Subject: Crop-spraying drone for next season

We make spraying equipment for a large farm-machinery manufacturer, which sells it under its own name and reopens the price with us every year. It now wants a battery-powered multirotor that sprays field crops where a tractor can't go. We plan on 20,000 a year.

The drone carries 100 L, or 100 kg, of liquid. Ready to fly but without liquid, it may weigh 85 kg at most. Spread for work, it must stay within 3.6 m by 3.6 m and 1.1 m high. For farm tracks it goes on a trailer, so it must fold to 1.6 m wide or less. If one motor fails, it has to land under control, even with a full tank.

It must take our standard battery: 52.5 V, 41 Ah, 14.7 kg, 160 mm long, 338 mm wide and 269 mm high without its plug and handle. The connector is rated at 500 A. The driver lifts the battery in from above and changes it without tools. One charge must cover one full tank, with at least 6 minutes in the air and a fifth of the charge left.

We need at least 25 L/min in all, and a drop size that can be set in flight between about 100 and 400 micrometres. Four cameras need a clear view over the rotors.

It works in dust and pesticide mist at 0 to 45 °C and is hosed down every evening. Pesticide must not leak at rotating shafts. The spraying gear should come off as one unit for repair.

Our aim is a factory cost of 4,000 euros without battery and sensors. Our customer will ask for about 3 % less each year, so please don't build in handwork that we can't get out again. How and where the parts are made is up to you.

# The design

## What 175 kg asks of the air

I budget 75 kg empty, so take-off mass is 175 kg. Four lifting points then carry 175 × 9.81 / 4 = 429 N each. For climbing and gusts I size the structure for 800 N at each.

| Rotor layout | At the brief's limits | Result |
|---|---|---|
| Four single rotors | Up to 1.8 m across, 429 N on each motor | Lightest, but one dead motor leaves a corner without lift |
| Flat ring of eight | 1.05 m each in a 3.6 m square, 6.9 m² in all | Survives a failure, but needs eight arms, hinges and latches |
| Four coaxial pairs | 1.575 m each, 7.8 m² in plan, 3.23 m spread | Chosen: a second motor at each corner and only four hinges |

In a pair, the lower rotor works in the upper one's wash, so I count only one disc area. Ideal power is 429^1.5 / √(2 × 1.2 × 1.95) = 4.1 kW a pair. At 70 % overall efficiency the four pairs draw 23.5 kW, or about 450 A. As the tank empties, the mean falls to about 280 A.

The rotors stand 1,648 mm apart at arm height and lean 3 degrees inward, which leaves about 62 mm between neighbouring upper discs.

## Motors without gears

Hovering full at about 1,550 rpm (162 rad/s), each motor gives some 2.6 kW, or 16 N m. A 155 × 16 mm outrunner rated at 16 N m, with 30 N m peak, drives the propeller directly. There is no gearbox to seal. The shaft runs in two sealed 6003 bearings, 36 mm apart.

The blades are moulded in glass-filled nylon. Laid-up carbon would be lighter and stiffer, but it is handwork on 320,000 blades a year, and the cost aim rules that out. Each blade swings on a 10 mm shoulder screw between friction washers, so it pulls straight in flight and folds by hand. At full speed it pulls with about 5.3 kN. On the 12 mm thick eye that is 5,300 / (10 × 12) = 44 MPa of bearing pressure. The inner half is too thick for one shot, so it is moulded over a core of the same nylon.

## Folding halfway out

A hinge at the frame's corner would see 429 N × 1.03 m = 442 N m on a rear arm in hover. I put the hinges 580 mm from the rotors, on fixed stubs, where the moment is 249 N m.

- **Hinge:** at 800 N the moment is 464 N m. If the 12 mm pin took it all through the knuckle's ears, 43.8 mm apart, each ear would carry 10.6 kN, or 110 MPa on 12 × 8 mm. Cast aluminium yields at about 160 MPa. The pin itself would bend with about 62 N m / 168 mm³ = 370 MPa, which is more than soft 304 steel stands, so it is turned from 17-4PH stainless and aged to yield at about 1,000 MPa. How much the closed faces and the latch take off pin and ears must be tested.
- **Latch:** a bowed steel link and an over-centre cam draw the faces together with about 2 kN. A catch holds the lever, and a sensor reports an arm that is spread but not latched.
- **Tubes:** arms are 55 × 50 mm carbon fibre and stubs 60 × 55 mm. The rear stub is worst, at its corner's mouth: 800 N × 0.879 m / 6,230 mm³ = 113 MPa.

Front arms fold back and rear arms forward. The folded rear rotors stand 564 mm from the middle, so the motors measure 2 × (564 + 87.5) = 1,303 mm across.

## A small frame round the battery

Four extruded beams, 80 mm high, meet in four cast corners that also hold the stubs. The front crossbeam takes 800 N × 0.649 m = 519 N m, which is 41 MPa at its drilled ends. It is an open channel, so the battery's terminals can be wired from the nose.

The battery slides down two guides onto a blade connector and clicks under a sprung catch.

## Tank, legs and booms as one module

The tank is L-shaped: a low part under the battery and a tower behind it. Rotational moulding would suit a small series, but its long oven cycle is costly at 20,000 a year. I choose blow-moulded HDPE with a 3 mm wall. Its mould opens across the corners, so the side hollows and the rear channel need no slides. Blind inserts sit in closed pockets, so no screw pierces the wall.

Legs, crossbars, tank, pumps and booms hang in four pockets on the side beams, each held by a hand screw with a 10 mm pin. Vibration could turn these screws out and drop the tank, so a spring clip goes through each head, hooks behind it and reaches into the hanger's boss. It fits at every quarter turn, or 0.44 mm, which the curved washer takes up. The full tank's centre lies behind all four pins. At 800 N a corner, each rear pin therefore carries 1,033 N × 257 / 135 mm = 2.0 kN, and each front pin is pushed up with 0.9 kN.

## From tank to drops

Liquid passes a filter, two pumps, a flow meter and the booms. A shaft seal would wear in pesticide, so magnets drive each impeller through a closed cup.

Hydraulic nozzles tie drop size to pressure and flow. A spinning disc sets it by speed: 76 mm at 12,000 rpm gives 48 m/s at the rim. The two discs hang about 1,850 mm apart under the rear rotors, whose wash carries the drops down.

## Who makes what

| Pieces | Material | Process and what it asks |
|---|---|---|
| Beams | 6061-T6 | Extruded; constant section, drilled in a jig |
| Corners, hinge halves, motor mounts, leg clamps | A380 | Die-cast; draft, and machining only on fits and holes |
| Arms, stubs, booms | Carbon fibre | Bought tube, cut to length; arms and stubs drilled |
| Latch levers, links | Stainless 420 | Investment-cast; blanked; both hardened |
| Motor yokes | S235 | Turned from tube |
| Blades | PA6-GF30 | Moulded in two shots |
| Leg frames | 6061-T6 tube | Bent before hardening, in one plane, 78 mm radius |
| Tank | HDPE | Blow-moulded; generous radii |
| Pump and filter parts | PP, PP-GF30 | Moulded; union threads chased afterwards |
| Nose and turret | ASA | Moulded; 2.5 mm walls |

Stators, magnets, bearings, pump and atomizer motors, sensors, valves and hoses are bought.

## Wiring and hoses

Two copper bus bars feed four pairs of AWG4 wires, at 112 A an arm. They run inside beams and tubes and cross the hinges in a slack coil. Each arm has its own two-channel controller, with fins in the downwash and 82 A in each phase wire. One cable down the front left leg serves the spraying gear. Each boom's cable slides through a bush as the boom folds.

## Assembly and service

1. Bond and screw the frame; bond and rivet stubs and hinge forks.
2. Fit connector, bus bars, guides and nose tray.
3. Build each outer arm with its motors; pin it on, then add its controller.
4. Build and leak-test the spray module, then hang it and lock its hand screws with their clips.
5. Close the nose, fit the propellers and insert the battery.

A controller comes off its arm after four screws and its plugs.

## Check against the brief

| Target | Verdict |
|---|---|
| 100 L, 100 kg | To be tested by filling the first tanks |
| 85 kg empty | Not shown yet: 75 kg is a budget, so the pieces' masses must be added up and the first drone weighed |
| 3.6 × 3.6 × 1.1 m | Met: 3.23 × 3.23 × 0.975 m |
| 1.6 m folded | To be measured: 1.30 m over the motors, about 1.39 m over the blades |
| Farm tracks | To be tested; the strap hooks take only a hand-tight strap, so the drone must be lashed to its trailer by straps round the leg frames, which clear the floor between their feet |
| One motor lost | To be tested. The rotor left gives about 400 N, so with the full tank's offset another pair must give up to 513 N |
| Battery, no tools | A thumb frees the catch, but the fit isn't shown: below its shoulders the battery must narrow from 338 to 302 mm, with grooves for the guides and a lug for the catch. The buyer's drawing of it must settle this |
| 500 A connector | To be tested; hover takes 450 A if the rotors reach 70 % efficiency, and spraying up to 16 A, or 29 A with stronger disc motors. All rotors can't hold peak thrust together, so the flight controller must keep the mean current below 500 A. Whether battery and connector stand more while landing after a motor failure must be asked of the buyer |
| 6 min, a fifth left | To be tested; 0.8 × 41 Ah / (280 + 29) A = 6.4 min, if the rotors reach the 70 % efficiency |
| 25 L/min | To be tested; each pump must give 12.5 L/min |
| 100 to 400 µm | Fine end missed at full flow; the rest of the range to be tested |
| Camera view | Met at rest: lenses at about 970 mm, propellers below 900 mm; how far the tips bend up in flight is to be tested |
| 0 to 45 °C, dust, mist, hosing | To be tested |
| No leaks at shafts | Met at the pumps, where no shaft passes through the wet wall; to be tested at the atomizers, whose shafts stand in the spray |
| Gear off as a unit | Open until the stand is drawn: four hand screws with their clips and one plug at the spray board part it, but two cable ties on the leg must be cut |
| 4,000 euros | Not costed; moulded blades, blown tank, extrusions and bought tubes serve it. The 3 % a year is open too: wiring, bonding and riveting are still handwork, and need a costed plan to cut them |

The weak spots are these:

- **Drops:** throwing 12.5 L/min off a disc takes 0.208 kg/s × ω × 0.038² m². The motor's 0.2 N m holds that only to about 6,400 rpm. Full speed lasts to about 6.6 L/min a disc. At 12.5 L/min it takes 0.38 N m, or 475 W, so each disc needs a motor rated above that, and at 80 % efficiency the two draw about 13 A more through heavier wires and fuses. The head has room for a motor of 46 × 40 mm. Whether one of that size can hold the torque or the shells must grow has to be worked out, and with it the spray board and its cables. Whether the drops are then fine enough must be tested.
- **Motors:** they hover full at their rated torque. The liquid's centre lies 92 mm behind the rotors' middle, which by itself adds 27 N to each rear pair. That asks 16 × 456 / 429 = 17 N m of the rear motors, above their rating, so before release the load must move forward or the motors be rated higher. The windings are varnished but open to the air; if mist or hosing gets through, they must be potted.
- **Blades:** I estimate 35 to 40 MPa at the eye and shank at 2,100 rpm. Spin and fatigue tests must confirm their life.
- **Hinges:** at 800 N the ears may see 110 of the 160 MPa at which they yield, and if they broke, an arm would give way in flight. A load test must confirm the whole hinge.
- **Legs:** they leave with the spray module, so the drone needs a stand, which isn't in the model yet. It must carry the frame under its four stubs before the hand screws are drawn, or the frame can drop on someone's hands.

To the buyer: the model that follows doesn't have the stronger disc motors, the stand or a cure for the rear rotor motors' overload yet, and these hold up its release.

design.py (build123d, millimetres) builds the pieces and their assembly, and ends with product, the parts list, where each made piece names the folder of its shop programs. Its other words: bodies: what moves as one, the first standing still; joins: how the copies of a body hold; joints: a tree, each at 0 in the pose drawn; stops: copies that meet at the end of a range; order: each copy with the way it comes from, and how far; show: about six seconds of the product at work; limbs: a latch, tab or flap that bends as part of its piece; yearly: how many are made in a year; spec: the ratings, loads, sizes and flows of such a product; drives: what moves each axis; tools: tool points with their payload; balances: it walks, flies, swims or balances; harnesses: wires and cables with their ends, holds and runs, cut to length. Part 1 of 6:

FILE: design.py
"""Crop-spraying drone: eight rotors on four folding arms, a 100 L tank and two centrifugal atomizers.

The nose points to -x and the left side to -y. For castings and mouldings,
make_<piece>(raw=True) gives the piece as it leaves the die, before it is machined.
"""

import math
from collections import namedtuple
from functools import cache

from build123d import *


Drilling = namedtuple("Drilling", "at along d depth kind", defaults=["plain"])  # kind: plain, tap or ream
X, Y, Z = Vector(1, 0, 0), Vector(0, 1, 0), Vector(0, 0, 1)
BOTH = (1, -1)
CUT = Mode.SUBTRACT
DRAFT = 1.5
CORE_DRAFT = 0.6
ROOT_R = 1.2  # where the walls of a moulding meet
EDGE_GATE = (2.2, 1.8)
SHUT_OFF = 4  # draft where steel shuts on steel
PITCH = {3: 0.5, 4: 0.7, 5: 0.8, 6: 1, 8: 1.25, 10: 1.5, 12: 1.75}
CLEARANCE = {3: 3.4, 4: 4.5, 5: 5.5, 6: 6.6, 8: 9}
TAP_RUNOUT = 3  # pitches drilled beyond a thread
DRILL_POINT = 118
DOWEL_PRESS = 0.03  # holes for dowel pins are reamed so much under size
CAP_HEADS = {3: (5.5, 2.5), 4: (7, 3), 5: (8.5, 4), 6: (10, 5), 8: (13, 6)}  # ISO 4762: head, key
BUTTON_HEADS = {3: (5.7, 2), 4: (7.6, 2.5), 5: (9.5, 3), 6: (10.5, 4), 8: (14, 5)}  # ISO 7380: head, key


def sin(degrees):
    return math.sin(math.radians(degrees))


def cos(degrees):
    return math.cos(math.radians(degrees))


def tan(degrees):
    return math.tan(math.radians(degrees))


def toward(heading, rise):
    return Vector(cos(heading) * cos(rise), sin(heading) * cos(rise), sin(rise))


def polar(radius, degrees, about=(0, 0)):
    return (about[0] + radius * cos(degrees), about[1] + radius * sin(degrees))


def ring_of(radius, count, start=0):
    return [polar(radius, start + 360 * k / count) for k in range(count)]


def corners(x, y, about=(0, 0)):
    return [(about[0] + i * x, about[1] + j * y) for i in BOTH for j in BOTH]


def facing(origin, normal):
    """A work plane through a point, square to a direction."""
    return Plane(origin=origin, z_dir=normal)


def spot(place, *point):
    return (place * Pos(*point)).position


def way(place, direction):
    return spot(place, *direction) - place.position


# Rotor motor: z = 0 is the mount's face, +z points to the propeller
MOTOR_D, BASE_FOOT_D, BASE_CONE_Z, BASE_RIM_Z, BASE_WALL = 168, 122, 10, 19, 2
BASE_VENTS, BASE_RIBS, GATE_W, GUARD_H = 36, 6, 24, 7.5
MOTOR_LUG_Y, MOTOR_LUG_T, MOTOR_LUG_W, MOTOR_LUG_H, MOTOR_SCREW_X, MOTOR_SCREW_Z = 55.4, 7, 55, 24, 21, -17
LEAD_R, LEAD_ANGLE = 69, 138  # where the phase wires leave the winding
BEARING_BORE, BEARING_D, BEARING_W, BEARING_SPLIT = 17, 35, 10, (24.2, 24.6)  # 6003-2RS with C3 clearance
BEARING_Z, BEARING_SEAT = (6, 42), BEARING_D - 0.01  # M6
BEARING_SPACER = (BEARING_BORE + 0.1, 22, BEARING_Z[1] - BEARING_Z[0] - BEARING_W)  # bore, diameter and length
TOWER_D, TOWER_BORE, TOWER_TOP = 43, 31, BEARING_Z[1] + BEARING_W
STATOR_D, STATOR_BORE, STATOR_H, STATOR_Z, END_TURNS = 155, 110, 16, 31, 6
SLOTS, MAGNETS, AIR_GAP = 36, 42, 0.7
YOKE_BORE, YOKE_Z = 163, (28, 58)
BELL_D, BELL_Z, BELL_TOP, BELL_WALL, BELL_VANES = 175, 54, 77, 2, 24
BELL_WINDOWS, BELL_WINDOW_W, BELL_WINDOW_D, BELL_POSTS, BELL_POST_ANGLE, WINDOW_CUTTER_D = (60.5, 68), 5, 164, 4, 30, 40
BELL_BORE, PRESS, BOND_GAP = 19, 0.06, 0.04
YOKE_D, STATOR_SEAT, JOURNAL_D = MOTOR_D - BOND_GAP, STATOR_BORE - BOND_GAP, BEARING_BORE + 0.005  # bonded, since heat or cold undoes a press; k5
SHAFT_Z, SHAFT_HEAD_D, SHAFT_HEAD_H, SHAFT_BORE = 1.5, 24, 4, 10
SHIM_T, CIRCLIP_T, CIRCLIP_GROOVE = 1, 1, 16.2  # DIN 988, picked for the end play, and DIN 471 for a 17 mm shaft
CIRCLIP_Z = BEARING_Z[0] - SHIM_T - CIRCLIP_T
STOCK = 0.5  # left on cast faces that are machined
BASE_HOLES = [Drilling((x, s * (MOTOR_LUG_Y + 1), MOTOR_SCREW_Z), -s * Y, 5, 11, "tap") for x, s in corners(MOTOR_SCREW_X, 1)]

# Propeller: z = 0 is the bell's top
ROTOR_D, PIVOT_R, PIVOT_D = 1575, 60, 10
HUB_T, HUB_W, HUB_TOWER, HUB_WINDOW, HUB_SCREWS = 10, 30, 40, 16, corners(14, 13)
PIVOT_HEAD_D, PIVOT_HEAD_H, PIVOT_SEAT_D, PIVOT_SEAT_Z, PIVOT_THREAD = 15, 4.5, 16, 5, 13  # the pivot's head is sunk in the hub's underside
ROOT_T, ROOT_W, CLAMP_T = 12, 44, 4
BLADE_WASHER_T, BLADE_WASHER_D, BLADE_SQUEEZE = 2, 28, 0.3
HUB_TOP = HUB_T + ROOT_T + 2 * BLADE_WASHER_T
PIVOT_L, PIVOT_WASHER_T = HUB_TOP + CLAMP_T - PIVOT_SEAT_Z, 2
PIVOTS = [(s * PIVOT_R, 0) for s in BOTH]
FORGE_DRAFT, FORGE_STOCK = 3, 1
BELL_HOLES = [Drilling((x, y, BELL_TOP), -Z, 5, 13, "tap") for x, y in HUB_SCREWS]
# Blade sections: distance from the pivot, leading edge, chord, thickness, camber, pitch angle
BLADE = [(0, 20, 40, 11.4, 0, 0), (18, 20, 40, 11.4, 0, 0), (36, 21, 43, 11.2, 0, 1), (55, 23, 53, 10.6, 0.2, 5), (80, 27, 72, 9.7, 1, 13),
         (115, 33, 96, 8.8, 2.5, 19), (170, 36, 106, 7.9, 3.5, 17.5),
         (250, 34, 99, 6.8, 3.5, 14.5), (350, 30, 87, 5.5, 3, 12), (450, 26, 75, 4.5, 2.5, 10), (550, 22, 63, 3.7, 2, 8.5),
         (640, 18, 52, 3, 1.5, 7.5), (700, 12, 41, 2.5, 1, 7), (ROTOR_D / 2 - PIVOT_R, 2, 27, 2, 0.5, 7)]
TRAILING_EDGE, SHANK_BLEND = 1, (18, 80)  # the oval shank becomes the aerofoil between these distances
# The inner half is too thick for one shot, so the blade is moulded over a core of the same nylon
CORE_EYE, CORE_HUB_D = (36, 4.6), 17
CORE_SECTIONS = [(0.1, 0.9, 4.5), (0.1, 0.9, 4.5), (0.1, 0.88, 4.5), (0.1, 0.8, 4.3), (0.1, 0.7, 3.9), (0.1, 0.66, 3.4), (0.12, 0.62, 2.9),
                 (0.15, 0.54, 2.3), (0.24, 0.42, 1.6)]  # from and to along the chord, thickness

# Arm hinge: x runs out along the arm from the faces that meet, and the pin stands on the +y side
STUB_D, TUBE_D, TUBE_WALL = 60, 55, 2.5
HINGE_TO_ROTOR, PIN_Y, PIN_D, PIN_PLAY, PIN_HEAD = 580, 46, 12, 0.04, (18, 3)
BARREL_D, FORK_L, KNUCKLE_L, STUB_END, TUBE_START, GLUE_GAP = 72, 100, 62, -22, 6, 0.1
FORK_EARS, KNUCKLE_EARS, EAR_R, SPACER_T = (27.5, 35.5), (17.9, 25.9), 13, 1.5  # heights of the ears' faces
EAR_CUTTER_D, EAR_CUTTER_W, EAR_CUTTER_Y, SLOT_CUTTER_D = 90, 4, PIN_Y + 31, 63
FORK_TAIL_D, KNUCKLE_TAIL_D = 66, 63.2
SOCKET_GAP, BORE_STOCK = 0.2, 0.25  # the tubes' sockets are bored for an even bond line
RIVET_D, RIVET_L, FORK_RIVET_X, KNUCKLE_RIVET_X, CORNER_RIVET_IN = 4.8, 9.5, -56, 44, 16  # rivets clock each bonded tube and back its bond
# The link and its lever ride on the knuckle; the cam hooks behind a lug of the fork
LATCH_Y, LINK_X, CAM_X, LATCH_PIN_D, LATCH_H = -50, 16, -34, 6, 20
LINK_T, LINK_W, LINK_EYE, LINK_BOW, LINK_TAIL, LINK_SLOT, LUG_X, LUG_Y, LUG_H = 5, 8, 7, 14, 18, 5.4, -14, -59, 25
CAM_R, CAM_THROW, CAM_PAST_CENTRE = 11, 2, 20
CAM_CENTRE = polar(CAM_THROW, -CAM_PAST_CENTRE, (CAM_X, LATCH_Y))
# The cam bears on the heads of two locked screws, which are set until the bowed link has sprung 0.3 mm and pulls with 2 kN
CAM_FACE, LATCH_SCREWS = CAM_CENTRE[0] + CAM_R, [(LATCH_Y, s * 7.5) for s in BOTH]
SLOT_FLOOR, LEVER_SLOT, LEVER_TIP, LEVER_T = LATCH_Y + 12, 20, (-130, -56), 5
SENSOR_D, SENSOR_L, SENSOR_AT, SENSOR_GAP = 8, 16, (-80, -34.7), 0.8  # its face looks at the shut lever's handle
CATCH_W, CATCH_T, CATCH_HOOK, CATCH_PLAY, CATCH_BAND = 14, 2, 2, 0.4, (STUB_D + 6, 15)
COLLAR_W, COLLAR_SCREW = 16, 39
SEAL_L, BUNDLE_D, LIP_SQUEEZE = 12, 17, 0.6  # seals round the harness keep spray from the open hinge out of frame and controller
PIN_HOLES = [Drilling((0, PIN_Y, FORK_EARS[1]), -Z, PIN_D, 2 * FORK_EARS[1] + 2, "ream")]
SENSOR_HOLES = [Drilling((*SENSOR_AT, 0), Y, SENSOR_D + 0.1, 9)]
LEVER_HOLES = [Drilling((CAM_X, LATCH_Y, LATCH_H / 2), -Z, LATCH_PIN_D - DOWEL_PRESS, LATCH_H + 2, "ream")]

# Motor mount: z along the motors' axis, x outward
MOTOR_TILT, MOUNT_H, MOUNT_X, MOUNT_Y, MOUNT_BEVEL, SOCKET_L = 3, 100, 50, 58.6, 19, 60
MOUNT_WALL, MOUNT_NOSE, MOUNT_GATE = MOUNT_Y - MOTOR_LUG_Y - 0.1, 54, 3.6
MOUNT_WAIST = [(0, 5.5), (8, 4.3), (17, 1.8), (25, 0.4)]  # height above the middle, and how far the sleeve is drawn in there
NOTCH_W, NOTCH_DEEP = (48, 22), 22  # the motors' lugs show in a notch at each end, on the controller's side
MOUNT_SOCKET = Plane(origin=(-MOUNT_X, 0, 0), x_dir=Y, z_dir=toward(180, MOTOR_TILT))
PINCH_Y, PINCH_Z = 9.5, -36
MOUNT_HOLES = [Drilling((x, s * (MOUNT_Y - 0.2), end * (MOUNT_H / 2 + MOTOR_SCREW_Z)), -s * Y, CLEARANCE[5], 5)
               for end in BOTH for x, s in corners(MOTOR_SCREW_X, 1)]
PINCH_HOLES = [Drilling((x, PINCH_Y, PINCH_Z), -Y, CLEARANCE[5], 8.5) for x in (-76, -100)]
PINCH_TAPS = [Drilling(Vector(h.at) - Y * PINCH_Y, -Y, 5, 11, "tap") for h in PINCH_HOLES]
LOCATOR_AT, LOCATOR_Y = 22, TUBE_D / 2 + 7.5  # two screws reach into holes of the tube, and set the rotors' axis upright
LOCATOR_TAPS = [Drilling(MOUNT_SOCKET.from_local_coords((s * LOCATOR_Y, 0, LOCATOR_AT)), -s * Y, 5, 9, "tap") for s in BOTH]

# Speed controller: the origin is on the tube's axis, z points sideways to the fins, y is upright
ESC_TO_ROTOR, ESC_L, ESC_H, ESC_WALL, ESC_R = 188, 130, 118, 2.2, 9
CRADLE_Z, ESC_Z, ESC_FLOOR, ESC_TOP = 38, 39, 68, 90
ESC_SCREWS, ESC_BOARD_SCREWS = corners(57, 51), [(x, s * y) for x, y in ((-20, 49), (55, 34)) for s in BOTH]
ESC_FINS, ESC_FIN_PITCH, ESC_FIN_X, ESC_BAY_L = 9, 6.5, -20, 38
ESC_BOARD, ESC_BOARD_NOTCH, ESC_BOARD_T, ESC_PAD_T, ESC_SQUEEZE = (120, 108), 11, 2, 1, 0.2
ESC_PAD, ESC_PAD_X = (104, 50), 20  # it lies behind all transistors and shunts
ESC_PORT_X, ESC_PORT_D, CLAMP_GAP, CUFF_L = -32, 32, 1, 40
PHASE_Y, PHASE_Z, PHASE_PORT_D, LAMP_Y, LENS_L, LENS_W = 27, 52, 20, (-32, 0, 32), 30, 44
ESC_HOLES = ([Drilling((x, y, ESC_Z), Z, 5, 14, "tap") for x, y in ESC_SCREWS]
             + [Drilling((x, y, ESC_FLOOR - ESC_PAD_T), Z, 3, 7, "tap") for x, y in ESC_BOARD_SCREWS]
             + [Drilling((ESC_L / 2, s * PHASE_Y, PHASE_Z), -X, PHASE_PORT_D, 3) for s in BOTH]
             + [Drilling((-ESC_L / 2, y, ESC_FLOOR - 7), X, 8, 3) for y in LAMP_Y])
TUBE_L = HINGE_TO_ROTOR - MOUNT_X * cos(MOTOR_TILT) - TUBE_START

# Frame
WHEELBASE, ARM_Z = 2330, 705
ROTOR_XY = WHEELBASE / 2 * cos(45)
FRONT_X, REAR_X, BEAM_Y = -220, 25, 175  # middles of the beams
BEAM_H, BEAM_W, BEAM_WALL, BEAM_SPINE = 80, 40, 4, 6
CORNER, TONGUE_L, BEAM_SCREWS, STUB_START = 30, 40, (42, 60), 38
TONGUE_WEB, TONGUE_FLANGE, TONGUE_GAP = 2.6, 8, 0.3  # the gap takes up the scatter of extrusion and casting, and is filled with epoxy
SOCKET_R = (36, 33.6)  # outside a corner's socket, at its floor and its mouth
FRAME_TOP, FRAME_BOTTOM, MID_X = ARM_Z + BEAM_H / 2, ARM_Z - BEAM_H / 2, (FRONT_X + REAR_X) / 2
SIDE_BEAM_L, CROSSBEAM_L = REAR_X - FRONT_X - 2 * CORNER, 2 * (BEAM_Y - CORNER)
CORNER_X, CORNER_SOCKET = {"front": FRONT_X, "rear": REAR_X}, {"front": 112, "rear": 150}
ARM_RUN = {end: (ROTOR_XY - abs(x), ROTOR_XY - BEAM_Y) for end, x in CORNER_X.items()}
ARM_ANGLE = {end: math.degrees(math.atan2(y, x)) for end, (x, y) in ARM_RUN.items()}
HINGE_AT = {end: math.hypot(*run) - HINGE_TO_ROTOR for end, run in ARM_RUN.items()}
ARM_REST_AT, ARM_REST_REACH = 284, 39.2
HANGER_X, HANGER_W, HANGER_DEEP, HANGER_Z, HANGER_PIN_Z = 67.5, 46, 32, (-53, 36), -25  # from the side beam's middle
HANGER_SCREWS, HANGER_SEAT, HANGER_BOSS, HANGER_POCKET = [(-12, 24), (12, 24), (0, 5)], 4.5, 39, 27
# A thumb screw's thread stays in the hanger; its plain pin carries the tab, and rests in the beam's spine
THUMB_THREAD, THUMB_PIN_D, THUMB_HEAD, THUMB_RELIEF, THUMB_WASHER_T, TAB_W, TAB_PLAY = 12, 10, (24, 7), (9.4, 3), 1.2, (32, 18), 0.2
HANGER_TAPS = [Drilling((0, HANGER_PIN_Z, HANGER_BOSS), -Z, THUMB_THREAD, HANGER_BOSS - HANGER_POCKET + 4, "tap")]
# A wire clip locks each thumb screw: its long leg crosses the head, and its short one enters the boss from the side or from below
LOCK_D, LOCK_HOLE, LOCK_BEND, LOCK_HOOK, LOCK_LEGS, LOCK_Z = 1, 3, 1.5, 2.3, (-13.6, 9, 24), (HANGER_DEEP + HANGER_BOSS) / 2
HANGER_LOCKS = [Drilling((13, HANGER_PIN_Z, LOCK_Z), -X, LOCK_HOLE, 4.5), Drilling((0, HANGER_PIN_Z - 13, LOCK_Z), Y, LOCK_HOLE, 4.5)]

# Battery, socket and bus bars
BATTERY_X, BATTERY_Y, BATTERY_Z, GUIDE_T, GUIDE_L, GUIDE_RIB = (-160, 0), 151, (536, 805), 4, 94, 30
BATTERY_LUG, BATTERY_HOOK, LEAF_W, LEAF_T, LEAF_LEAN = (4.8, 790), 3.3, 36, 2, 3.2  # the lug's outer top edge, and the catch that hooks over it
CATCH_SCREWS = [(REAR_X - 7, s * 18) for s in BOTH]
SOCKET_X, SOCKET_TOP = FRONT_X + BEAM_W / 2, 762
SOCKET_SCREWS, DATA_POST = corners(56, 22), 64
BUS_Z, BUS_L, BUS_W, BUS_T, BUS_STANDOFF, BUS_POST_Y = 18, 112, 30, 5, 14, 10
BUS_TERMINALS = {"front": (48, 8), "rear": (28, -8)}  # along and across a bar, on each side
BUS_TAPS = [Drilling((s * y, z, BUS_T), -Z, 5, BUS_T + 2, "tap") for y, z in BUS_TERMINALS.values() for s in BOTH] + [Drilling((0, -9, BUS_T), -Z, 5, BUS_T + 2, "tap")]

# Nose: facets as (point, normal)
NOSE_WALL, NOSE_R, NOSE_TOP, NOSE_BELLY, NOSE_TIP = 2.5, 8, 788, 625, (-414, 0, 717)
NOSE = [(NOSE_TIP, toward(180, 28)), (NOSE_TIP, toward(180, -17)), ((0, 0, NOSE_TOP), Z), ((0, 0, NOSE_BELLY), -Z),
        ((-412, 46, 717), toward(128, 7)), ((-304, 86, 786), toward(128, 38)), ((0, 86, NOSE_TOP), toward(90, 73)), ((0, 198, 745), toward(90, 2)),
        ((-416, 51, FRAME_BOTTOM), toward(128, -1.5)), ((-392, 70, 655), toward(128, -44)), ((0, 118, NOSE_BELLY), toward(90, -66))]
COVER_BACK, TRAY_BACK = -166, FRONT_X + 18
COVER_SCREWS = [(FRONT_X + dx, s * y) for dx, y in ((-10, 100), (4, 76)) for s in BOTH]
TRAY_SCREWS = [(FRONT_X + dx, s * y) for dx, y in ((-10, 90), (2, 36)) for s in BOTH]
PANEL, PANEL_T, PANEL_AT = (30, 64), 1.5, (171, -12)
PANEL_SCREWS, FRONT_SCREWS = [(0, s * 24) for s in BOTH], [(s * 40, -60) for s in BOTH]
TURRET_X, TURRET_W, TURRET_R, TURRET_SEAM, HEIGHT, TURRET_SCREWS = -286, 112, 36, 944, 975, ring_of(63, 4)
RADAR_D, RADAR_H, RADAR_SCREWS = 84, 112, ring_of(32, 3)
ANTENNA_AT, ANTENNA_Z, PEDESTAL_D, ANTENNA_D, ANTENNA_STUD = (-197, 168), 798, 54, 38, 12
FISHEYE_D = 14
FISHEYE_HOLES = [Drilling((*polar(59, 45 + 90 * k), HEIGHT - TURRET_SEAM - 3.5), -toward(45 + 90 * k, 40), FISHEYE_D, 9) for k in range(4)]
LIDAR_X, LIDAR_SCREWS = -352, [(-352, 20), (-352, -20)]
UMBILICAL_PORT, GROMMET_D = (-252, -102), 16
HUB_BOARD_AT, HUB_BOARD, HUB_BOARD_SCREWS, BOARD_T = (-292, 0, 644), (84, 164), corners(36, 76), 1.6
AVIONICS_BOARD, AVIONICS_SCREWS, SPACER_H = (62, 54), corners(26, 22), 25
RADIO_SCREW_Y = 55
LINK_ANTENNA, LINK_ANTENNA_AT = (14, 56, 1.5), (75, -11)  # upright dipoles stuck inside the cover

ON_TOP, UNDER, OUTSIDE = BEAM_H / 2, -BEAM_H / 2, -BEAM_W / 2  # faces of a beam, which lies along x

# Landing gear. A leg frame is flat: its x is the product's, its y runs up the leaning plane from the floor
LEG_D, LEG_WALL, LEG_LEAN, TRACK, FOOT_D, FOOT_L = 35, 2, 14, 754, 42, 40
LEG_BEND_R = 78  # the tube cracks in a tighter bend
FRONT_RAKE, REAR_RAKE = 11.5, 34.5
BAR_D, BAR_WALL, BAR_AT = 30, 2, {"front": (-256, 394), "rear": (283, 322)}  # x and height of the crossbars
SKID_S, HUMP_S, HUMP_X, FOOT_X = FOOT_D / 2 / cos(LEG_LEAN), 78, (-160, -76, 185, 269), (-211, 327)
LEG_TOP = {"front": 660, "rear": 650}
LEG_UP = {"front": Vector(sin(FRONT_RAKE), cos(FRONT_RAKE), 0), "rear": Vector(-sin(REAR_RAKE), cos(REAR_RAKE), 0)}
RAIL_S, RAIL_DEEP, RAIL_WALL, LEG_SOCKET_L, LEG_BOLTS, LEG_BOSS_Z = (622, 666), 15, 3, 96, (24, 76), 23
RAIL_GAP = 0.25  # each half stands back so far, so that the bolts squeeze the legs
BAR_Y = {end: TRACK / 2 - z * tan(LEG_LEAN) for end, (_, z) in BAR_AT.items()}

# Tees: x runs inboard along the crossbar, and the leg lies in the x-y plane
TEE_L, TEE_HALF, TEE_WALL, TEE_BOSS_Z = {"front": 86, "rear": 134}, 50, 3.5, 21
TEE_SCREWS, TEE_LUG_Z = corners(41, 25), 8  # along and across the leg
CLAMP_HOLES = [Drilling((x, y, TEE_LUG_Z), -Z, CLEARANCE[5], TEE_LUG_Z) for x, y in TEE_SCREWS]
CLAMP_TAPS = [Drilling((x, y, CLAMP_GAP), Z, 5, TEE_LUG_Z + 1, "tap") for x, y in TEE_SCREWS]
LOAD_PIN = (-60, -30, 20)  # its heel, shoulder and tip, from the tee's mouth
LOAD_PIN_SCREWS = (-45, 10)
SADDLE_Y, SADDLE_H, SADDLE_SCREWS = {"front": 112, "rear": 94}, 21, corners(23, 24)
SADDLE_BOSS = 22  # a screw through each saddle into the bar keeps the tank from sliding sideways
BRACKET_SCREWS, BRACKET_NUT_D, BRACKET_NUT_L, DEVICE_DROP, DEVICE_SCREW = (-9, 9), 6, 10, 42, 14

# Boom hinge: z points outboard from the knuckle's flange, y is up
KNUCKLE_OUT, KNUCKLE_BACK, KNUCKLE_D, BOOM_PIVOT, CHEEKS, SLEEVE_EARS, BOOM_EAR_R = 35, 15, 82, 36, (24, 32), (16, 23.6), 20
KNUCKLE_GATE = (-32.5, -49.8)
# In each cheek a sprung ball, which holds 2.3 N m, and a stop pin: radius and angle from the spread boom
DETENT_AT, DETENT_D, STOP_PIN_AT, STOP_PIN_D, BOOM_FOLD = (16, 131), 10, (26, 166), 8, 118
BOOM_REST_S, BOOM_REST_REACH = 322, 62.6
BOOM_D, BOOM_WALL, BOOM_START, SLEEVE_D, SLEEVE = 25, 1.5, 76, 52, (25, 84, 118)
ATOMIZER_AT = (610, 917)
BOOM_RUN = (ATOMIZER_AT[0] - BAR_AT["rear"][0] - KNUCKLE_BACK, ATOMIZER_AT[1] - BAR_Y["rear"] - KNUCKLE_OUT - BOOM_PIVOT)
BOOM_L, BOOM_SWEEP = math.hypot(*BOOM_RUN), math.degrees(math.atan2(*BOOM_RUN))
HOSE_PORT, CABLE_PORT, PORT_D, PORT_BUSH_L, FLANGE_FACE = (28, 7), (25, -11), 14, 5, 3.5
JOINER_LEAN, JOINER_SOCKET, JOINER_BARB = 35, (6, 19), (-4, -20)  # the outlet's lean toward the pivot, and the ends of both grips

# Tank. Its mould opens across the corners, so that one half draws from the left hollow, the other from the right one and the rear channel
TANK_WALL, TANK_TOP, SUMP_Z, SUMP_X, SUMP_RAKE = 3, 740, 160, 120, 38
NECK_X, NECK_D, NECK_TOP, NECK_PITCH = 245, 198, 764, 4
TOWER_X, TOWER_BACK_Y, TOWER_BEVEL, BELLY_Z, BELLY_RISE, ROOF_FALL = (58, 402), 137, 49, 191, 0.05, 0.025
BILGE_R, TANK_EDGE_R, SUMP_BLEND, RECESS_BLEND, NECK_BLEND = 115, 32, 20, 10, 3.8
HOLLOW_X, HOLLOW_Y, HOLLOW_Z, HOLLOW_R, HOLLOW_BLEND = (-82, 103), 209, 340, 66, 45  # the floor of the hollow in each side
PUMP_AT, TANK_OUTLET, OUTLET_PILOT, OUTLET_FLANGE, OUTLET_SEAT_Z = (182, 0, 108), 26, 32, (52, 3), SUMP_Z - 1
TANK_FRONT, TANK_BACK = BAR_AT["front"][0] + SADDLE_H, BAR_AT["rear"][0] - SADDLE_H
TANK_PULL, CREST_LEAN = 38, (NECK_X - PUMP_AT[0]) / (TANK_TOP - SUMP_Z + 20)  # the mould's heading; the lean of the crest that runs round neck and outlet
METER_AT, METER_LEAN, METER_DEEP, METER_PORT, METER_REACH = (300, 0, 405), 32, 22, 12, 66
METER_SCREWS = [(s * 24, -26) for s in BOTH]
GAUGE_X, GAUGE_D, GAUGE_PORT, LEDGE_Z, LEDGE_FALL = -168, 20, 24, 533, 0.04
CLIP_X, CLIP_Y, CLIP_BORE, CLIP_REACH = (-30, 55), (-60, 0, 60), 11, 13  # cable clips under the belly
INSERT_FLANGE, INSERT_FLARE, INSERT_END_R = 20, 6, 4.8
INSERT_D, INSERT_L, INSERT_H = 14, 11, 1  # blind inserts, pressed hot into closed pockets of the tank's wall
CLIP_Z = INSERT_H + 2 + CLIP_BORE / 2
SPRAY_BOX_Z, SPRAY_BOX, SPRAY_BOX_DEEP, SPRAY_BOX_EARS = 284, (128, 70), 29, [(s * 56, 48) for s in BOTH]
SPRAY_BOX_SLOT = 8  # its ears are slotted for the scatter of the blown wall
SPRAY_BOARD, SPRAY_BOARD_Z, SPRAY_BOARD_SCREWS, LID_SEAT = (120, 62), 9, corners(55, 26), 28

# Filler cap: z = 0 is the top of the neck
CAP_D, CAP_SKIRT, CAP_T, CAP_FACETS, CAP_BOSS_D, CAP_BOSS_H, CAP_PORT, CAP_SEAL_T = 209, 19, 3, 12, 84, 30, 44, 2
CAP_TOP = CAP_SEAL_T + CAP_T
SEAL_SQUEEZE, PLASTIC_PRESS = 0.4, 0.07
NECK_PLAY = 1  # at the crests of the moulded thread, which is listed and not drawn
CAP_VENTS, TETHER_X = [polar(70, a) for a in (-60, 0, 60)], 60

# Filter and unions, about the middle of the pumps' axis
UNION_D, UNION_PITCH, UNION_BORE, SPIGOT_D, UNION_SEAL_T, UNION_L, UNION_LIP = 42, 2, 34, 35, 1.5, 19, 3.5
UNION_COLLAR_D, UNION_COLLAR_H = 39.6, 3.5  # welded to each spigot once its nut is on
PORT_Y, PORT_Z, BOWL, FILTER_CAP_Z = 36, 35, (-24, 40), (-13.5, 15)
# The M42 x 2 threads are chased on the mouldings, so that no parting line crosses them
UNION_CORE, PORT_THREAD, NUT_THREAD, CAP_THREAD, CHASE_STOCK = 40, 11, 11, 10, 0.3
OUTLET_MOUTH = PUMP_AT[2] + PORT_Z + UNION_SEAL_T - OUTLET_SEAT_Z
SCREEN_D, SCREEN_L, SHELF_Z, SHELF_T = 28, BOWL[1] - BOWL[0] - 3, 8.5, 3

# Pump: z runs outward from the inlet's face, x along the outlet
VOLUTE_D, VOLUTE_Z, CHAMBER_D, OUTLET_Z, OUTLET_R, OUTLET_D, OUTLET_BEAD, OUTLET_RISE = 63.4, (14, 33), 54, 24, 74, 18, 0.6, 30
PUMP_SCREWS, CUP_T, BRACKET_T, WELL_D, WELL_END, SPINDLE_D = ring_of(35, 3, 60), 3, 4, 23, 54, 6
IMPELLER_D, IMPELLER_VANES, IMPELLER_HUB, HUB_FLAT, PUMP_FEET, PUMP_FOOT_Z = 48, 6, 12, 5, 40, 12
SPINDLE_TIP = VOLUTE_Z[1] - 9.3
IMPELLER_HOLES = [Drilling((0, 0, WELL_END), -Z, SPINDLE_D + 0.1, 30, "ream")]
PUMP_FLANGE = VOLUTE_Z[1] + CUP_T + BRACKET_T
ELBOW_R, ELBOW_REACH, LOOP_BEND_R = 92, 20, 13
HOSE_D, HOSE_WALL, HOSE_GRIP, FEED_HOSE_D, FEED_BORE, NIPPLE_BORE, SPLITTER_Y, SPLITTER_OUT = 13, 1.5, 8, 10, 7, 6, 205, 42

# Spray head: the origin is on the boom's axis, straight above the atomizer's foot, x points outward
HEAD_WALL, HEAD_R, HEAD_HALF, HEAD_TAPER, HEAD_FLOOR, HEAD_SOCKET, BOOM_END, HEAD_GAP = 2.2, 10, 25, 1.4, -23, -236, -200, 0.3
# Its side view: a hump over the valve, and a nose that curves down onto the motor
HEAD = [(HEAD_SOCKET - 2, 16, 12), (-182, 16, 20), (-148, 30, 30), (-78, 29, 170), (8, -6, 13), (8, -31, 12), (-44, HEAD_FLOOR, 40), (-148, HEAD_FLOOR, 12),
        (-162, -31, 14), (HEAD_SOCKET + 4, -31, 12)]
HEAD_SCREWS, HEAD_SEAT, HEAD_RIBS = [(-146, 14), (-84, 12), (-47, 0), (-216, -20)], 13, (HEAD_SOCKET + 10, BOOM_END - 6)
ATOMIZER_CANT, ATOMIZER_FOOT = 10, -57  # it leans its disc outward; the sizes below run along its own axis
ATOMIZER_D, ATOMIZER_Z, HEAD_SKIRT_Z, ATOMIZER_SCREWS, DISC_SHAFT = 46, (-62, -22), -50, ring_of(15, 3), 8
CANTED = Pos(0, 0, ATOMIZER_FOOT) * Rot(0, -ATOMIZER_CANT, 0) * Pos(0, 0, -ATOMIZER_Z[0])
SHROUD_D, SHROUD_H, DISC_D, DISC_Z, DISC_RIBS, FEED_Z = 92, 38, 76, -105, 18, -72
SPOUT_X, SPOUT_W, SPOUT_WALL, SPOUT_Z, DAM_R = (-23.2, -10.6), 10.4, 1.8, DISC_Z + 5.5, 26.5
DRIP_VALVE_AT, DRIP_STEM_D, DRIP_INLET = (-118, 0, HEAD_FLOOR - 18), 20, toward(180, 18)
SHROUD_HOLES = [Drilling((-28, 0, FEED_Z), X, 8, 7)]

# Sockets on the boards and their pin orders
PHASE_PAD_X, PHASE_PITCH = 14.5, 17.4
HUB_SOCKETS = {"J1": (6, -40), "J2": (0, -64), "J3": (28, -42), "J4": (0, 44), "J5": (-28, 60), "J6": (-28, 44),
               "J7": (26, -66), "J8": (26, 66), "J9": (26, -54), "J10": (26, 54)}
AVIONICS_SOCKETS = {"J1": (0, 21), "J2": (25, 0)}
SPRAY_SOCKETS = {"Left": 36, "Right": -36, "Rear": -13.5, "Front": 9.5}
SPRAY_WAYS, PLUG_SEAL_T, PLUG_SEAL_Z = (6, 6, 4, 7), 2, (-4, 19)
# Foam frames close the box's windows round its plugs: length, and each plug's place, width and height
PLUG_SEAL, FEED_SEAL = (108, [(x, 3 * ways + 1, 7.6) for x, ways in zip(SPRAY_SOCKETS.values(), SPRAY_WAYS)]), (40, [(2, 14, 10)])
SPRAY_PEGS = [(x + s * (1.5 * ways - 3.65), -26.4) for x, ways in zip(SPRAY_SOCKETS.values(), SPRAY_WAYS) for s in BOTH] + [(53.4, 6.2), (53.4, -2.2)]
SENSOR_PINS, RADIO_PINS, ETHERNET_PINS = ["+12V", "GND", "AUX_H", "AUX_L"], ["+12V", "GND", "TX", "RX"], ["TX_P", "TX_N", "RX_P", "RX_N"]
RADAR_PINS, LIDAR_PINS = ["+24V", *SENSOR_PINS[1:], "+24V", "GND"], ["VLIDAR", *SENSOR_PINS[1:]]
PAYLOAD_PINS = ["VPAY", "VPAY", "AUX_H", "GND", "GND", "AUX_L"]
AVIONICS_PINS = [*SENSOR_PINS, "CAN_H", "CAN_L", "LATCH1", "LATCH2", "LATCH3", "LATCH4"]
FRONT_PINS = ["+3V3", "GND", "FL_P", "FL_N", "+3V3", "GND", "FR_P", "FR_N", "+12V", "GND", "LEVEL", "+24V", "LAMP_K", None]


# ---------------------------------------------------------------- sketches and features


def rect(length, width, r=0, at=((0, 0),), turn=0):
    with BuildSketch() as sketch:
        with Locations(*at):
            RectangleRounded(length, width, r, rotation=turn) if r else Rectangle(length, width, rotation=turn)
    return sketch.sketch


def disc(d, at=((0, 0),)):
    with BuildSketch() as sketch:
        with Locations(*at):
            Circle(d / 2)
    return sketch.sketch


def outline(points, r=0):
    """A polygon; a third number at a point is that corner's radius, r that of the others."""
    flat = [tuple(p[:2]) for p in points]
    area = sum(a[0] * b[1] - b[0] * a[1] for a, b in zip(flat, flat[1:] + flat[:1]))
    with BuildSketch() as sketch:
        Polygon(*(flat if area > 0 else flat[::-1]), align=None)
        for p in points:
            if radius := p[2] if len(p) > 2 else r:
                fillet(sketch.vertices().sort_by_distance((*p[:2], 0))[0], radius)
    return sketch.sketch


def spokes(r0, r1, width, count, start=0, r=0):
    with BuildSketch() as sketch:
        with PolarLocations((r0 + r1) / 2, count, start):
            RectangleRounded(r1 - r0, width, r) if r else Rectangle(r1 - r0, width)
    return sketch.sketch


def arc_slot(about, radius, start, sweep, width):
    with BuildSketch() as sketch:
        with BuildLine(mode=Mode.PRIVATE):
            path = CenterArc(about, radius, start, sweep)
        SlotArc(path, width)
    return sketch.sketch


def prism(sketch, z0, z1, slope=DRAFT, on=Plane.XY):
    """The sketch at z0, extruded to z1; it narrows on the way by the draft angle."""
    pull = Z if z1 > z0 else -Z
    with BuildPart() as part:
        extrude(Pos(0, 0, z0) * sketch, abs(z1 - z0), dir=pull)
    solids = part.solids()
    if slope:
        sides = lambda solid: [f for f in solid.faces() if abs(f.normal_at().Z) < 0.5]
        solids = [s.draft(sides(s), facing((0, 0, z0), pull), slope) for s in solids]
    return Part([on.location * s for s in solids])


def pad(sketch, z0, z1, slope=DRAFT, on=Plane.XY):
    add(prism(sketch, z0, z1, slope, on))


def pocket(sketch, z0, z1, slope=DRAFT, on=Plane.XY):
    add(prism(sketch, z0, z1, slope, on), mode=CUT)


def parted_pad(sketch, half, slope=DRAFT, on=Plane.XY):
    """A pad drafted both ways from the parting at z = 0."""
    for side in BOTH:
        pad(sketch, 0, side * half, slope, on)


def spun(profile, on=Plane.XY):
    """The outline (radius, height), revolved about the plane's normal."""
    with BuildPart() as part:
        revolve(Plane.XZ * outline(profile), Axis.Z)
    return on.location * part.part


def rod(d, z0, z1, on=Plane.XY, bore=0, slope=0):
    """A cylinder or tube; with a slope it narrows from z0 to z1."""
    return spun([(bore / 2, z0), (d / 2, z0), (d / 2 - abs(z1 - z0) * tan(slope), z1), (bore / 2, z1)], on)


def round_core(d, tip, direction, length=260):
    """A slide's core: d across at its tip, growing the way it is drawn out."""
    return rod(d, 0, length, facing(tip, direction), slope=-CORE_DRAFT), Vector(direction)


def shaped_core(sketch, on, length=260):
    return prism(sketch, 0, length, -CORE_DRAFT, on), on.z_dir


def drill(holes):
    """Drilled, reamed and tapped holes, each ending in the drill's point."""
    tools = []
    for hole in holes:
        r, depth = hole.d / 2, hole.depth
        profile = [(0, 0), (r, 0), (r, depth)]
        if hole.kind == "tap":
            r, depth = r - PITCH[hole.d] / 2, depth + TAP_RUNOUT * PITCH[hole.d]
            profile += [(r, hole.depth), (r, depth)]
        tools.append(spun([*profile, (0, depth + r / tan(DRILL_POINT / 2))], facing(hole.at, hole.along)))
    add(tools, mode=CUT)


def faceted(facets, radius, inset=0, symmetric=True):
    """A body bounded by planes (point, outward normal), mirrored in y if it is symmetric, with all edges rounded.
    With an inset it is the room inside a wall of that thickness."""
    with BuildPart() as part:
        Box(3000, 3000, 3000)
        for (x, y, z), (i, j, k) in facets:
            for side in BOTH if symmetric and abs(j) > 1e-6 else (1,):
                normal = Vector(i, side * j, k).normalized()
                split(bisect_by=facing(Vector(x, side * y, z) - normal * radius, normal), keep=Keep.BOTTOM)
        offset(amount=radius - inset, kind=Kind.ARC)
    return part.part


def gate_land(x, z):
    """The flat, facing -x, at which an edge gate is cut off."""
    width, depth = EDGE_GATE
    return prism(rect(1, width, at=[(x + 0.45, 0)]), z - depth / 2, z + depth / 2, 0)


def roots(shape, z):
    """The inside corners at which walls, ribs and bosses stand on the flat faces at this height."""
    floors = shape.faces().filter_by(Plane.XY).filter_by_position(Axis.Z, z - 0.01, z + 0.01)
    rises = lambda face, floor: (face.center().Z - z) * floor.normal_at().Z > 0.01
    return [edge for floor in floors for face in shape.faces() if rises(face, floor) for edge in face.edges() if edge in floor.edges()]


def heads(place, holes, lift=0):
    """Where the screws of these holes stand, with their heads so far above the mouths."""
    return [place * facing(Vector(h.at) - Vector(h.along) * lift, -Vector(h.along)).location for h in holes]


# ---------------------------------------------------------------- standard parts


def hexagon(across):
    with BuildSketch() as sketch:
        RegularPolygon(across / 2, 6, major_radius=False)
    return sketch.sketch


def shank(d, length):
    return [(0, -length), (0.38 * d, -length), (d / 2, 0.12 * d - length), (d / 2, 0)]


@cache
def cap_screw(d, length):
    head, key = CAP_HEADS[d]
    with BuildPart() as part:
        add(spun([*shank(d, length), (head / 2, 0), (head / 2, 0.9 * d), (0.45 * head, d), (0, d)]))
        pocket(hexagon(key), d, 0.45 * d, 0)
    return part.part


@cache
def button_screw(d, length):
    head, key = BUTTON_HEADS[d]
    with BuildPart() as part:
        add(spun([*shank(d, length), (head / 2, 0), (head / 2, 0.1 * d), (0.4 * head, 0.35 * d), (0.22 * head, 0.55 * d), (0, 0.55 * d)]))
        pocket(hexagon(key), 0.55 * d, 0.22 * d, 0)
    return part.part


@cache
def hexagon_screw(d, length):
    """ISO 4017."""
    with BuildPart() as part:
        add(spun([*shank(d, length), (0, 0)]))
        pad(hexagon(1.6 * d), 0, 0.7 * d, 0)
    return part.part


@cache
def tapping_screw(d, length):
    with BuildPart() as part:
        add(spun([(0, -length), (0.1 * d, -length), (d / 2, 0.8 * d - length), (d / 2, 0), (0.95 * d, 0), (0.95 * d, 0.48 * d), (0.62 * d, 0.83 * d), (0, 0.83 * d)]))
        for turn in (0, 90):
            pocket(rect(d, d / 5, turn=turn), d, 0.4 * d, 0)
    return part.part


@cache
def shoulder_screw(shoulder, length, d, thread, low_head=None):
    """ISO 7379, or with a low head (diameter, height)."""
    head, high = low_head or (1.6 * shoulder, 0.7 * shoulder)
    with BuildPart() as part:
        add(spun([*shank(d, length + thread)[:3], (d / 2, -length), (shoulder / 2 - 0.02, -length), (shoulder / 2 - 0.02, 0),
                  (head / 2, 0), (head / 2, high - 1), (head / 2 - 1, high), (0, high)]))
        pocket(hexagon(shoulder / 2), high, high / 2, 0)
    return part.part


@cache
def blind_rivet():
    """ISO 16585, closed end; the bulge behind the wall is left off"""
    with BuildPart() as part:
        add(spun([(0, -RIVET_L), (RIVET_D / 2, -RIVET_L, 1), (RIVET_D / 2, 0), (RIVET_D, 0), (RIVET_D, 0.4), (RIVET_D / 2, 1.4), (1.4, 1.4), (1.4, -2), (0, -2)]))
    return part.part


@cache
def hexagon_nut(d, across, high):
    """ISO 4032, or thin to ISO 4035."""
    with BuildPart() as part:
        pad(hexagon(across), 0, high, 0)
        Hole(d / 2)
    return part.part


@cache
def lock_nut(d, across, high):
    """ISO 7040."""
    with BuildPart() as part:
        pad(hexagon(across), 0, high, 0)
        add(rod(0.94 * across, high, high + 0.3 * d, slope=20))
        Hole(d / 2)
    return part.part


@cache
def dowel(d, length):
    """ISO 2338."""
    with BuildPart() as part:
        add(rod(d, 0, length))
        chamfer(part.edges().filter_by(GeomType.CIRCLE), d / 10)
    return part.part


@cache
def plain_ring(bore, d, high):
    """A washer, bearing ring or length of tube, standing on z = 0."""
    with BuildPart() as part:
        add(rod(d, 0, high, bore=bore))
    return part.part


@cache
def o_ring(bore, cord):
    with BuildPart() as part:
        Torus((bore + cord) / 2, cord / 2)
    return part.part


# ---------------------------------------------------------------- motor and propeller


def make_motor_base(raw=False):
    r, foot, seat, lean = MOTOR_D / 2, BASE_FOOT_D / 2, STATOR_SEAT / 2, tan(1)
    top, bearing = STATOR_Z + STATOR_H, BEARING_D / 2 - STOCK
    with BuildPart() as part:
        # Dish, stator carrier and bearing tower, tied by ribs
        add(spun([(0, 0), (foot, 0), (r, BASE_CONE_Z), (r - 0.3, BASE_RIM_Z), (r - 2.1, BASE_RIM_Z), (r - 2.5, BASE_CONE_Z + 1.2),
                  (foot - 0.4, BASE_WALL), (0, BASE_WALL)]))
        add(spun([(seat - 2.4, 1), (seat + 1.7, 1), (seat + 1.2, STATOR_Z + STOCK), (seat + 0.6, STATOR_Z + STOCK), (seat + 0.3, top), (seat - 1.6, top)]))
        add(rod(TOWER_D, 1, TOWER_TOP, slope=1))
        pad(spokes(TOWER_D / 2 - 2, seat, 2.4, BASE_RIBS), 1, STATOR_Z - END_TURNS, 1)
        low, high = BEARING_Z[0] + BEARING_W - STOCK, BEARING_Z[1] + STOCK
        add(spun([(0, 0), (bearing, 0), (bearing - low * lean, low), (TOWER_BORE / 2 - 1, low), (TOWER_BORE / 2 - STOCK, high),
                  (bearing - 0.2, high), (bearing, TOWER_TOP), (0, TOWER_TOP)]), mode=CUT)
        pad(rect(2.5, GATE_W, at=[(r - 1.25, 0)]), BASE_CONE_Z, BASE_CONE_Z + 3, 0)
        # Lugs that enter the mount, air inlets, and a port on each side for the phase wires
        pad(rect(MOTOR_LUG_W, MOTOR_LUG_T, 3, [(0, s * (MOTOR_LUG_Y - MOTOR_LUG_T / 2)) for s in BOTH]), 0, -MOTOR_LUG_H, 1)
        pocket(disc(22, ring_of(36, BASE_RIBS, 30)), BASE_WALL + 1, -0.01, 3)
        pocket(rect(14, 24, 6, [polar(LEAD_R, LEAD_ANGLE)], LEAD_ANGLE), BASE_CONE_Z + 1, -1, 3)
        pocket(rect(14, 24, 6, [polar(LEAD_R, -LEAD_ANGLE)], -LEAD_ANGLE), BASE_CONE_Z + 1, -1, 3)
        pocket(spokes(r - 4, r + 2, 6, BASE_VENTS), BASE_RIM_Z + 1, BASE_RIM_Z - 4, 5)
        if not raw:
            add(spun(base_bore() + [(0, -1), (0, TOWER_TOP)]), mode=CUT)
            add(spun([(seat - 0.5, top), (seat, top - 0.5), (seat, STATOR_Z), (seat + 3, STATOR_Z), (seat + 3, top)]), mode=CUT)
            drill(BASE_HOLES)
    return part.part


def base_bore():
    """Both bearing seats and the land between their shoulders, from the top down."""
    seat, land, low = BEARING_SEAT / 2, TOWER_BORE / 2, BEARING_Z[0] + BEARING_W
    return [(seat + 0.5, TOWER_TOP), (seat, TOWER_TOP - 0.5), (seat, BEARING_Z[1]), (land, BEARING_Z[1]), (land, low), (seat, low), (seat, -1)]


def make_winding_guard():
    """Ring on the base's rim that keeps spray out of the gap under the yoke."""
    r = MOTOR_D / 2
    with BuildPart() as part:
        add(spun([(r - 5, 0), (r - 0.4, 0), (r - 0.6, GUARD_H), (r - 2.2, GUARD_H), (r - 2.4, 1.6), (r - 5, 1.6)]))
    return part.part


def make_stator():
    """Frameless wound stator; z = 0 is the underside of the stack."""
    r, back = STATOR_D / 2, STATOR_BORE / 2 + 4
    with BuildPart() as part:
        add(rod(STATOR_D, 0, STATOR_H, bore=STATOR_BORE))
        pocket(spokes(r - 3, r + 1, 2.5, SLOTS, 180 / SLOTS), 0, STATOR_H, 0)
        pad(spokes(back, r - 3.5, 9, SLOTS), -END_TURNS, STATOR_H + END_TURNS, 0)
    return part.part


def make_magnet_ring():
    """Arc magnets in their spacer cage."""
    inner = STATOR_D / 2 + AIR_GAP
    with BuildPart() as part:
        add(rod(YOKE_BORE - 0.1, -1, STATOR_H + 1, bore=2 * inner))
        pocket(spokes(inner - 1, inner + 2, 2, MAGNETS), -1, STATOR_H + 1, 0)
    return part.part


def make_rotor_yoke():
    with BuildPart() as part:
        add(rod(YOKE_D, *YOKE_Z, bore=YOKE_BORE))
        chamfer(part.edges().group_by(Axis.Z)[-1].sort_by(SortBy.RADIUS)[-1], 0.5)
    return part.part


def window_paths():
    """Radius, sweep and starting angles of the arcs that the cutter of the bell's windows follows."""
    pitch = 360 / BELL_POSTS
    return (BELL_WINDOW_D + WINDOW_CUTTER_D) / 2, pitch - BELL_POST_ANGLE, [k * pitch + BELL_POST_ANGLE / 2 for k in range(BELL_POSTS)]


def make_rotor_bell(raw=False):
    r, roof, inner = BELL_D / 2, BELL_TOP - BELL_WALL, MOTOR_D / 2 - 0.3
    with BuildPart() as part:
        add(spun([(inner, BELL_Z), (r, BELL_Z), (r - 0.5, BELL_TOP, 1.5), (0, BELL_TOP), (0, roof), (inner - 0.5, roof)]))
        # Hub, fan vanes, spokes and the bosses for the propeller's screws
        add(spun([(0, TOWER_TOP - STOCK), (11.2, TOWER_TOP - STOCK), (11.3, BELL_Z), (13.5, BELL_Z + 2), (14, roof + 1), (0, roof + 1)]))
        pad(spokes(r - 15, r - 2, 3, BELL_VANES), roof + 1, YOKE_Z[1] + 0.5)
        pad(spokes(12, r - 14, 2.8, 8), roof + 1, roof - 8)
        pad(disc(10.5, HUB_SCREWS), roof + 1, BELL_TOP - 19)
        pad(spokes(12, 19, 8.5, 4, 45), roof + 1, BELL_TOP - 18.5)
        pocket(disc(3.8, HUB_SCREWS), BELL_TOP, BELL_TOP - 12, 2)
        add(rod(BELL_BORE - STOCK, TOWER_TOP - 1, BELL_TOP + 1, slope=1), mode=CUT)
        if not raw:
            add(spun([(0, TOWER_TOP - 1), (13, TOWER_TOP - 1), (13, TOWER_TOP), (BELL_BORE / 2 + 0.3, TOWER_TOP), (BELL_BORE / 2, TOWER_TOP + 0.3),
                      (BELL_BORE / 2, BELL_TOP), (0, BELL_TOP)]), mode=CUT)
            add(rod(MOTOR_D, BELL_Z, YOKE_Z[1], bore=100), mode=CUT)
            # Two rows of slots open the rim between the vanes; the posts between the slots carry the yoke's seat
            radius, sweep, starts = window_paths()
            slots = [arc_slot((0, 0), radius, start, sweep, WINDOW_CUTTER_D) for start in starts]
            add([prism(slot, z, z + BELL_WINDOW_W, 0) for slot in slots for z in BELL_WINDOWS], mode=CUT)
            drill(BELL_HOLES)
    return part.part

def shaft_profile():
    """From the circlip end up to the head."""
    journal, seat, head = JOURNAL_D / 2, (BELL_BORE + PRESS) / 2, SHAFT_HEAD_D / 2 - 0.025
    return [(journal - 0.5, SHAFT_Z), (journal, SHAFT_Z + 0.5), (journal, BELL_Z), (seat, BELL_Z + 2), (seat, BELL_TOP), (head, BELL_TOP),
            (head, BELL_TOP + SHAFT_HEAD_H)]


def make_motor_shaft():
    with BuildPart() as part:
        add(spun([(SHAFT_BORE / 2, SHAFT_Z), *shaft_profile(), (SHAFT_BORE / 2, BELL_TOP + SHAFT_HEAD_H)]))
        add(rod(BEARING_BORE + 2, CIRCLIP_Z, CIRCLIP_Z + CIRCLIP_T + 0.1, bore=CIRCLIP_GROOVE), mode=CUT)
    return part.part


def make_bearing_spacer():
    """Stands between the inner rings, so that the shaft is pressed in without load on the balls."""
    bore, d, length = BEARING_SPACER
    with BuildPart() as part:
        add(rod(d, 0, length, bore=bore))
    return part.part


def make_circlip():
    with BuildPart() as part:
        add(rod(21.5, 0, CIRCLIP_T, bore=CIRCLIP_GROOVE))
        pocket(rect(6, 2, at=[(9, 0)]), 0, CIRCLIP_T, 0)
    return part.part


def hub_outline():
    tip, waist = PIVOT_R + HUB_W / 2, HUB_TOWER / 2 + 2
    side = [(tip, HUB_W / 2 - 1, 13), (waist, waist, 10), (-waist, waist, 10), (-tip, HUB_W / 2 - 1, 13)]
    return side + [(-x, -y, r) for x, y, r in side]


def make_propeller_hub(raw=False):
    with BuildPart() as part:
        pad(outline(hub_outline()), -FORGE_STOCK, HUB_T + FORGE_STOCK, FORGE_DRAFT)
        pad(rect(HUB_TOWER + 4, HUB_TOWER + 1, 7), HUB_T, HUB_TOP + FORGE_STOCK, FORGE_DRAFT)
        if not raw:
            pocket(rect(200, 100), 0, -5, 0)
            pocket(rect(200, 100), HUB_TOP, HUB_TOP + 5, 0)
            pocket(rect(80, 100, at=[(s * (HUB_TOWER / 2 + 40), 0) for s in BOTH]), HUB_T, HUB_TOP, 0)
            pocket(disc(SHAFT_HEAD_D), 0, HUB_TOP, 0)
            pocket(disc(CLEARANCE[5], HUB_SCREWS), 0, HUB_TOP, 0)
            pocket(rect(HUB_WINDOW, 100), HUB_T, HUB_TOP, 0)
            pocket(disc(PIVOT_D, PIVOTS), 0, HUB_T, 0)
            pocket(disc(PIVOT_SEAT_D, PIVOTS), 0, PIVOT_SEAT_Z, 0)
    return part.part


def make_blade_clamp():
    with BuildPart() as part:
        pad(outline(hub_outline()), 0, CLAMP_T, 0)
        for d, places in clamp_holes():
            with Locations(*places):
                Hole(d / 2)
        drill(clamp_pivots())
    return part.part


def clamp_holes():
    return [(14, [(0, 0)]), (CLEARANCE[5], HUB_SCREWS)]


def clamp_pivots():
    return [Drilling((x, y, CLAMP_T), -Z, PIVOT_D, CLAMP_T + 2, "ream") for x, y in PIVOTS]


def aerofoil(station, share, skin):
    """A point of a blade section: share of the chord behind the leading edge; skin 1 above, -1 below, 0 on the mean line."""
    x, lead, chord, thick, camber, pitch = station
    start, end = SHANK_BLEND
    oval = (1 + cos(180 * min(1, max(0, (x - start) / (end - start))))) / 2
    form = oval * math.sqrt(share * (1 - share)) * (thick - 0.7 * TRAILING_EDGE) + (1 - oval) * 1.3 * math.sqrt(share) * (1 - share) * (thick - TRAILING_EDGE / 2)
    half = form + TRAILING_EDGE / 2 * math.sqrt(share)
    y, z = lead - share * chord, 4 * camber * share * (1 - share) + skin * half
    return Vector(x, y * cos(pitch) - z * sin(pitch), y * sin(pitch) + z * cos(pitch) - camber)


@cache
def whole_blade():
    """Turns anticlockwise seen from above. The origin is the middle of the pivot. Eye and shank are solid: they carry 5.3 kN at full speed."""
    steps = [(k / 7) ** 2 for k in range(8)]
    sections = []
    for station in BLADE:
        points = [aerofoil(station, s, 1) for s in steps[::-1]] + [aerofoil(station, s, -1) for s in steps[1:]]
        sections.append(Face(Wire([Edge.make_spline(points, parameters=list(range(len(points)))), Edge.make_line(points[-1], points[0])])))
    with BuildPart() as part:
        loft(sections)
        parted_pad(disc(ROOT_W), ROOT_T / 2, 3)
        Hole(PIVOT_D / 2 + 0.1)
    return part.part


def core_lines():
    """The front and rear edge of each section of a blade's core."""
    return [(aerofoil(station, front, 0), aerofoil(station, rear, 0)) for station, (front, rear, _) in zip(BLADE, CORE_SECTIONS)]
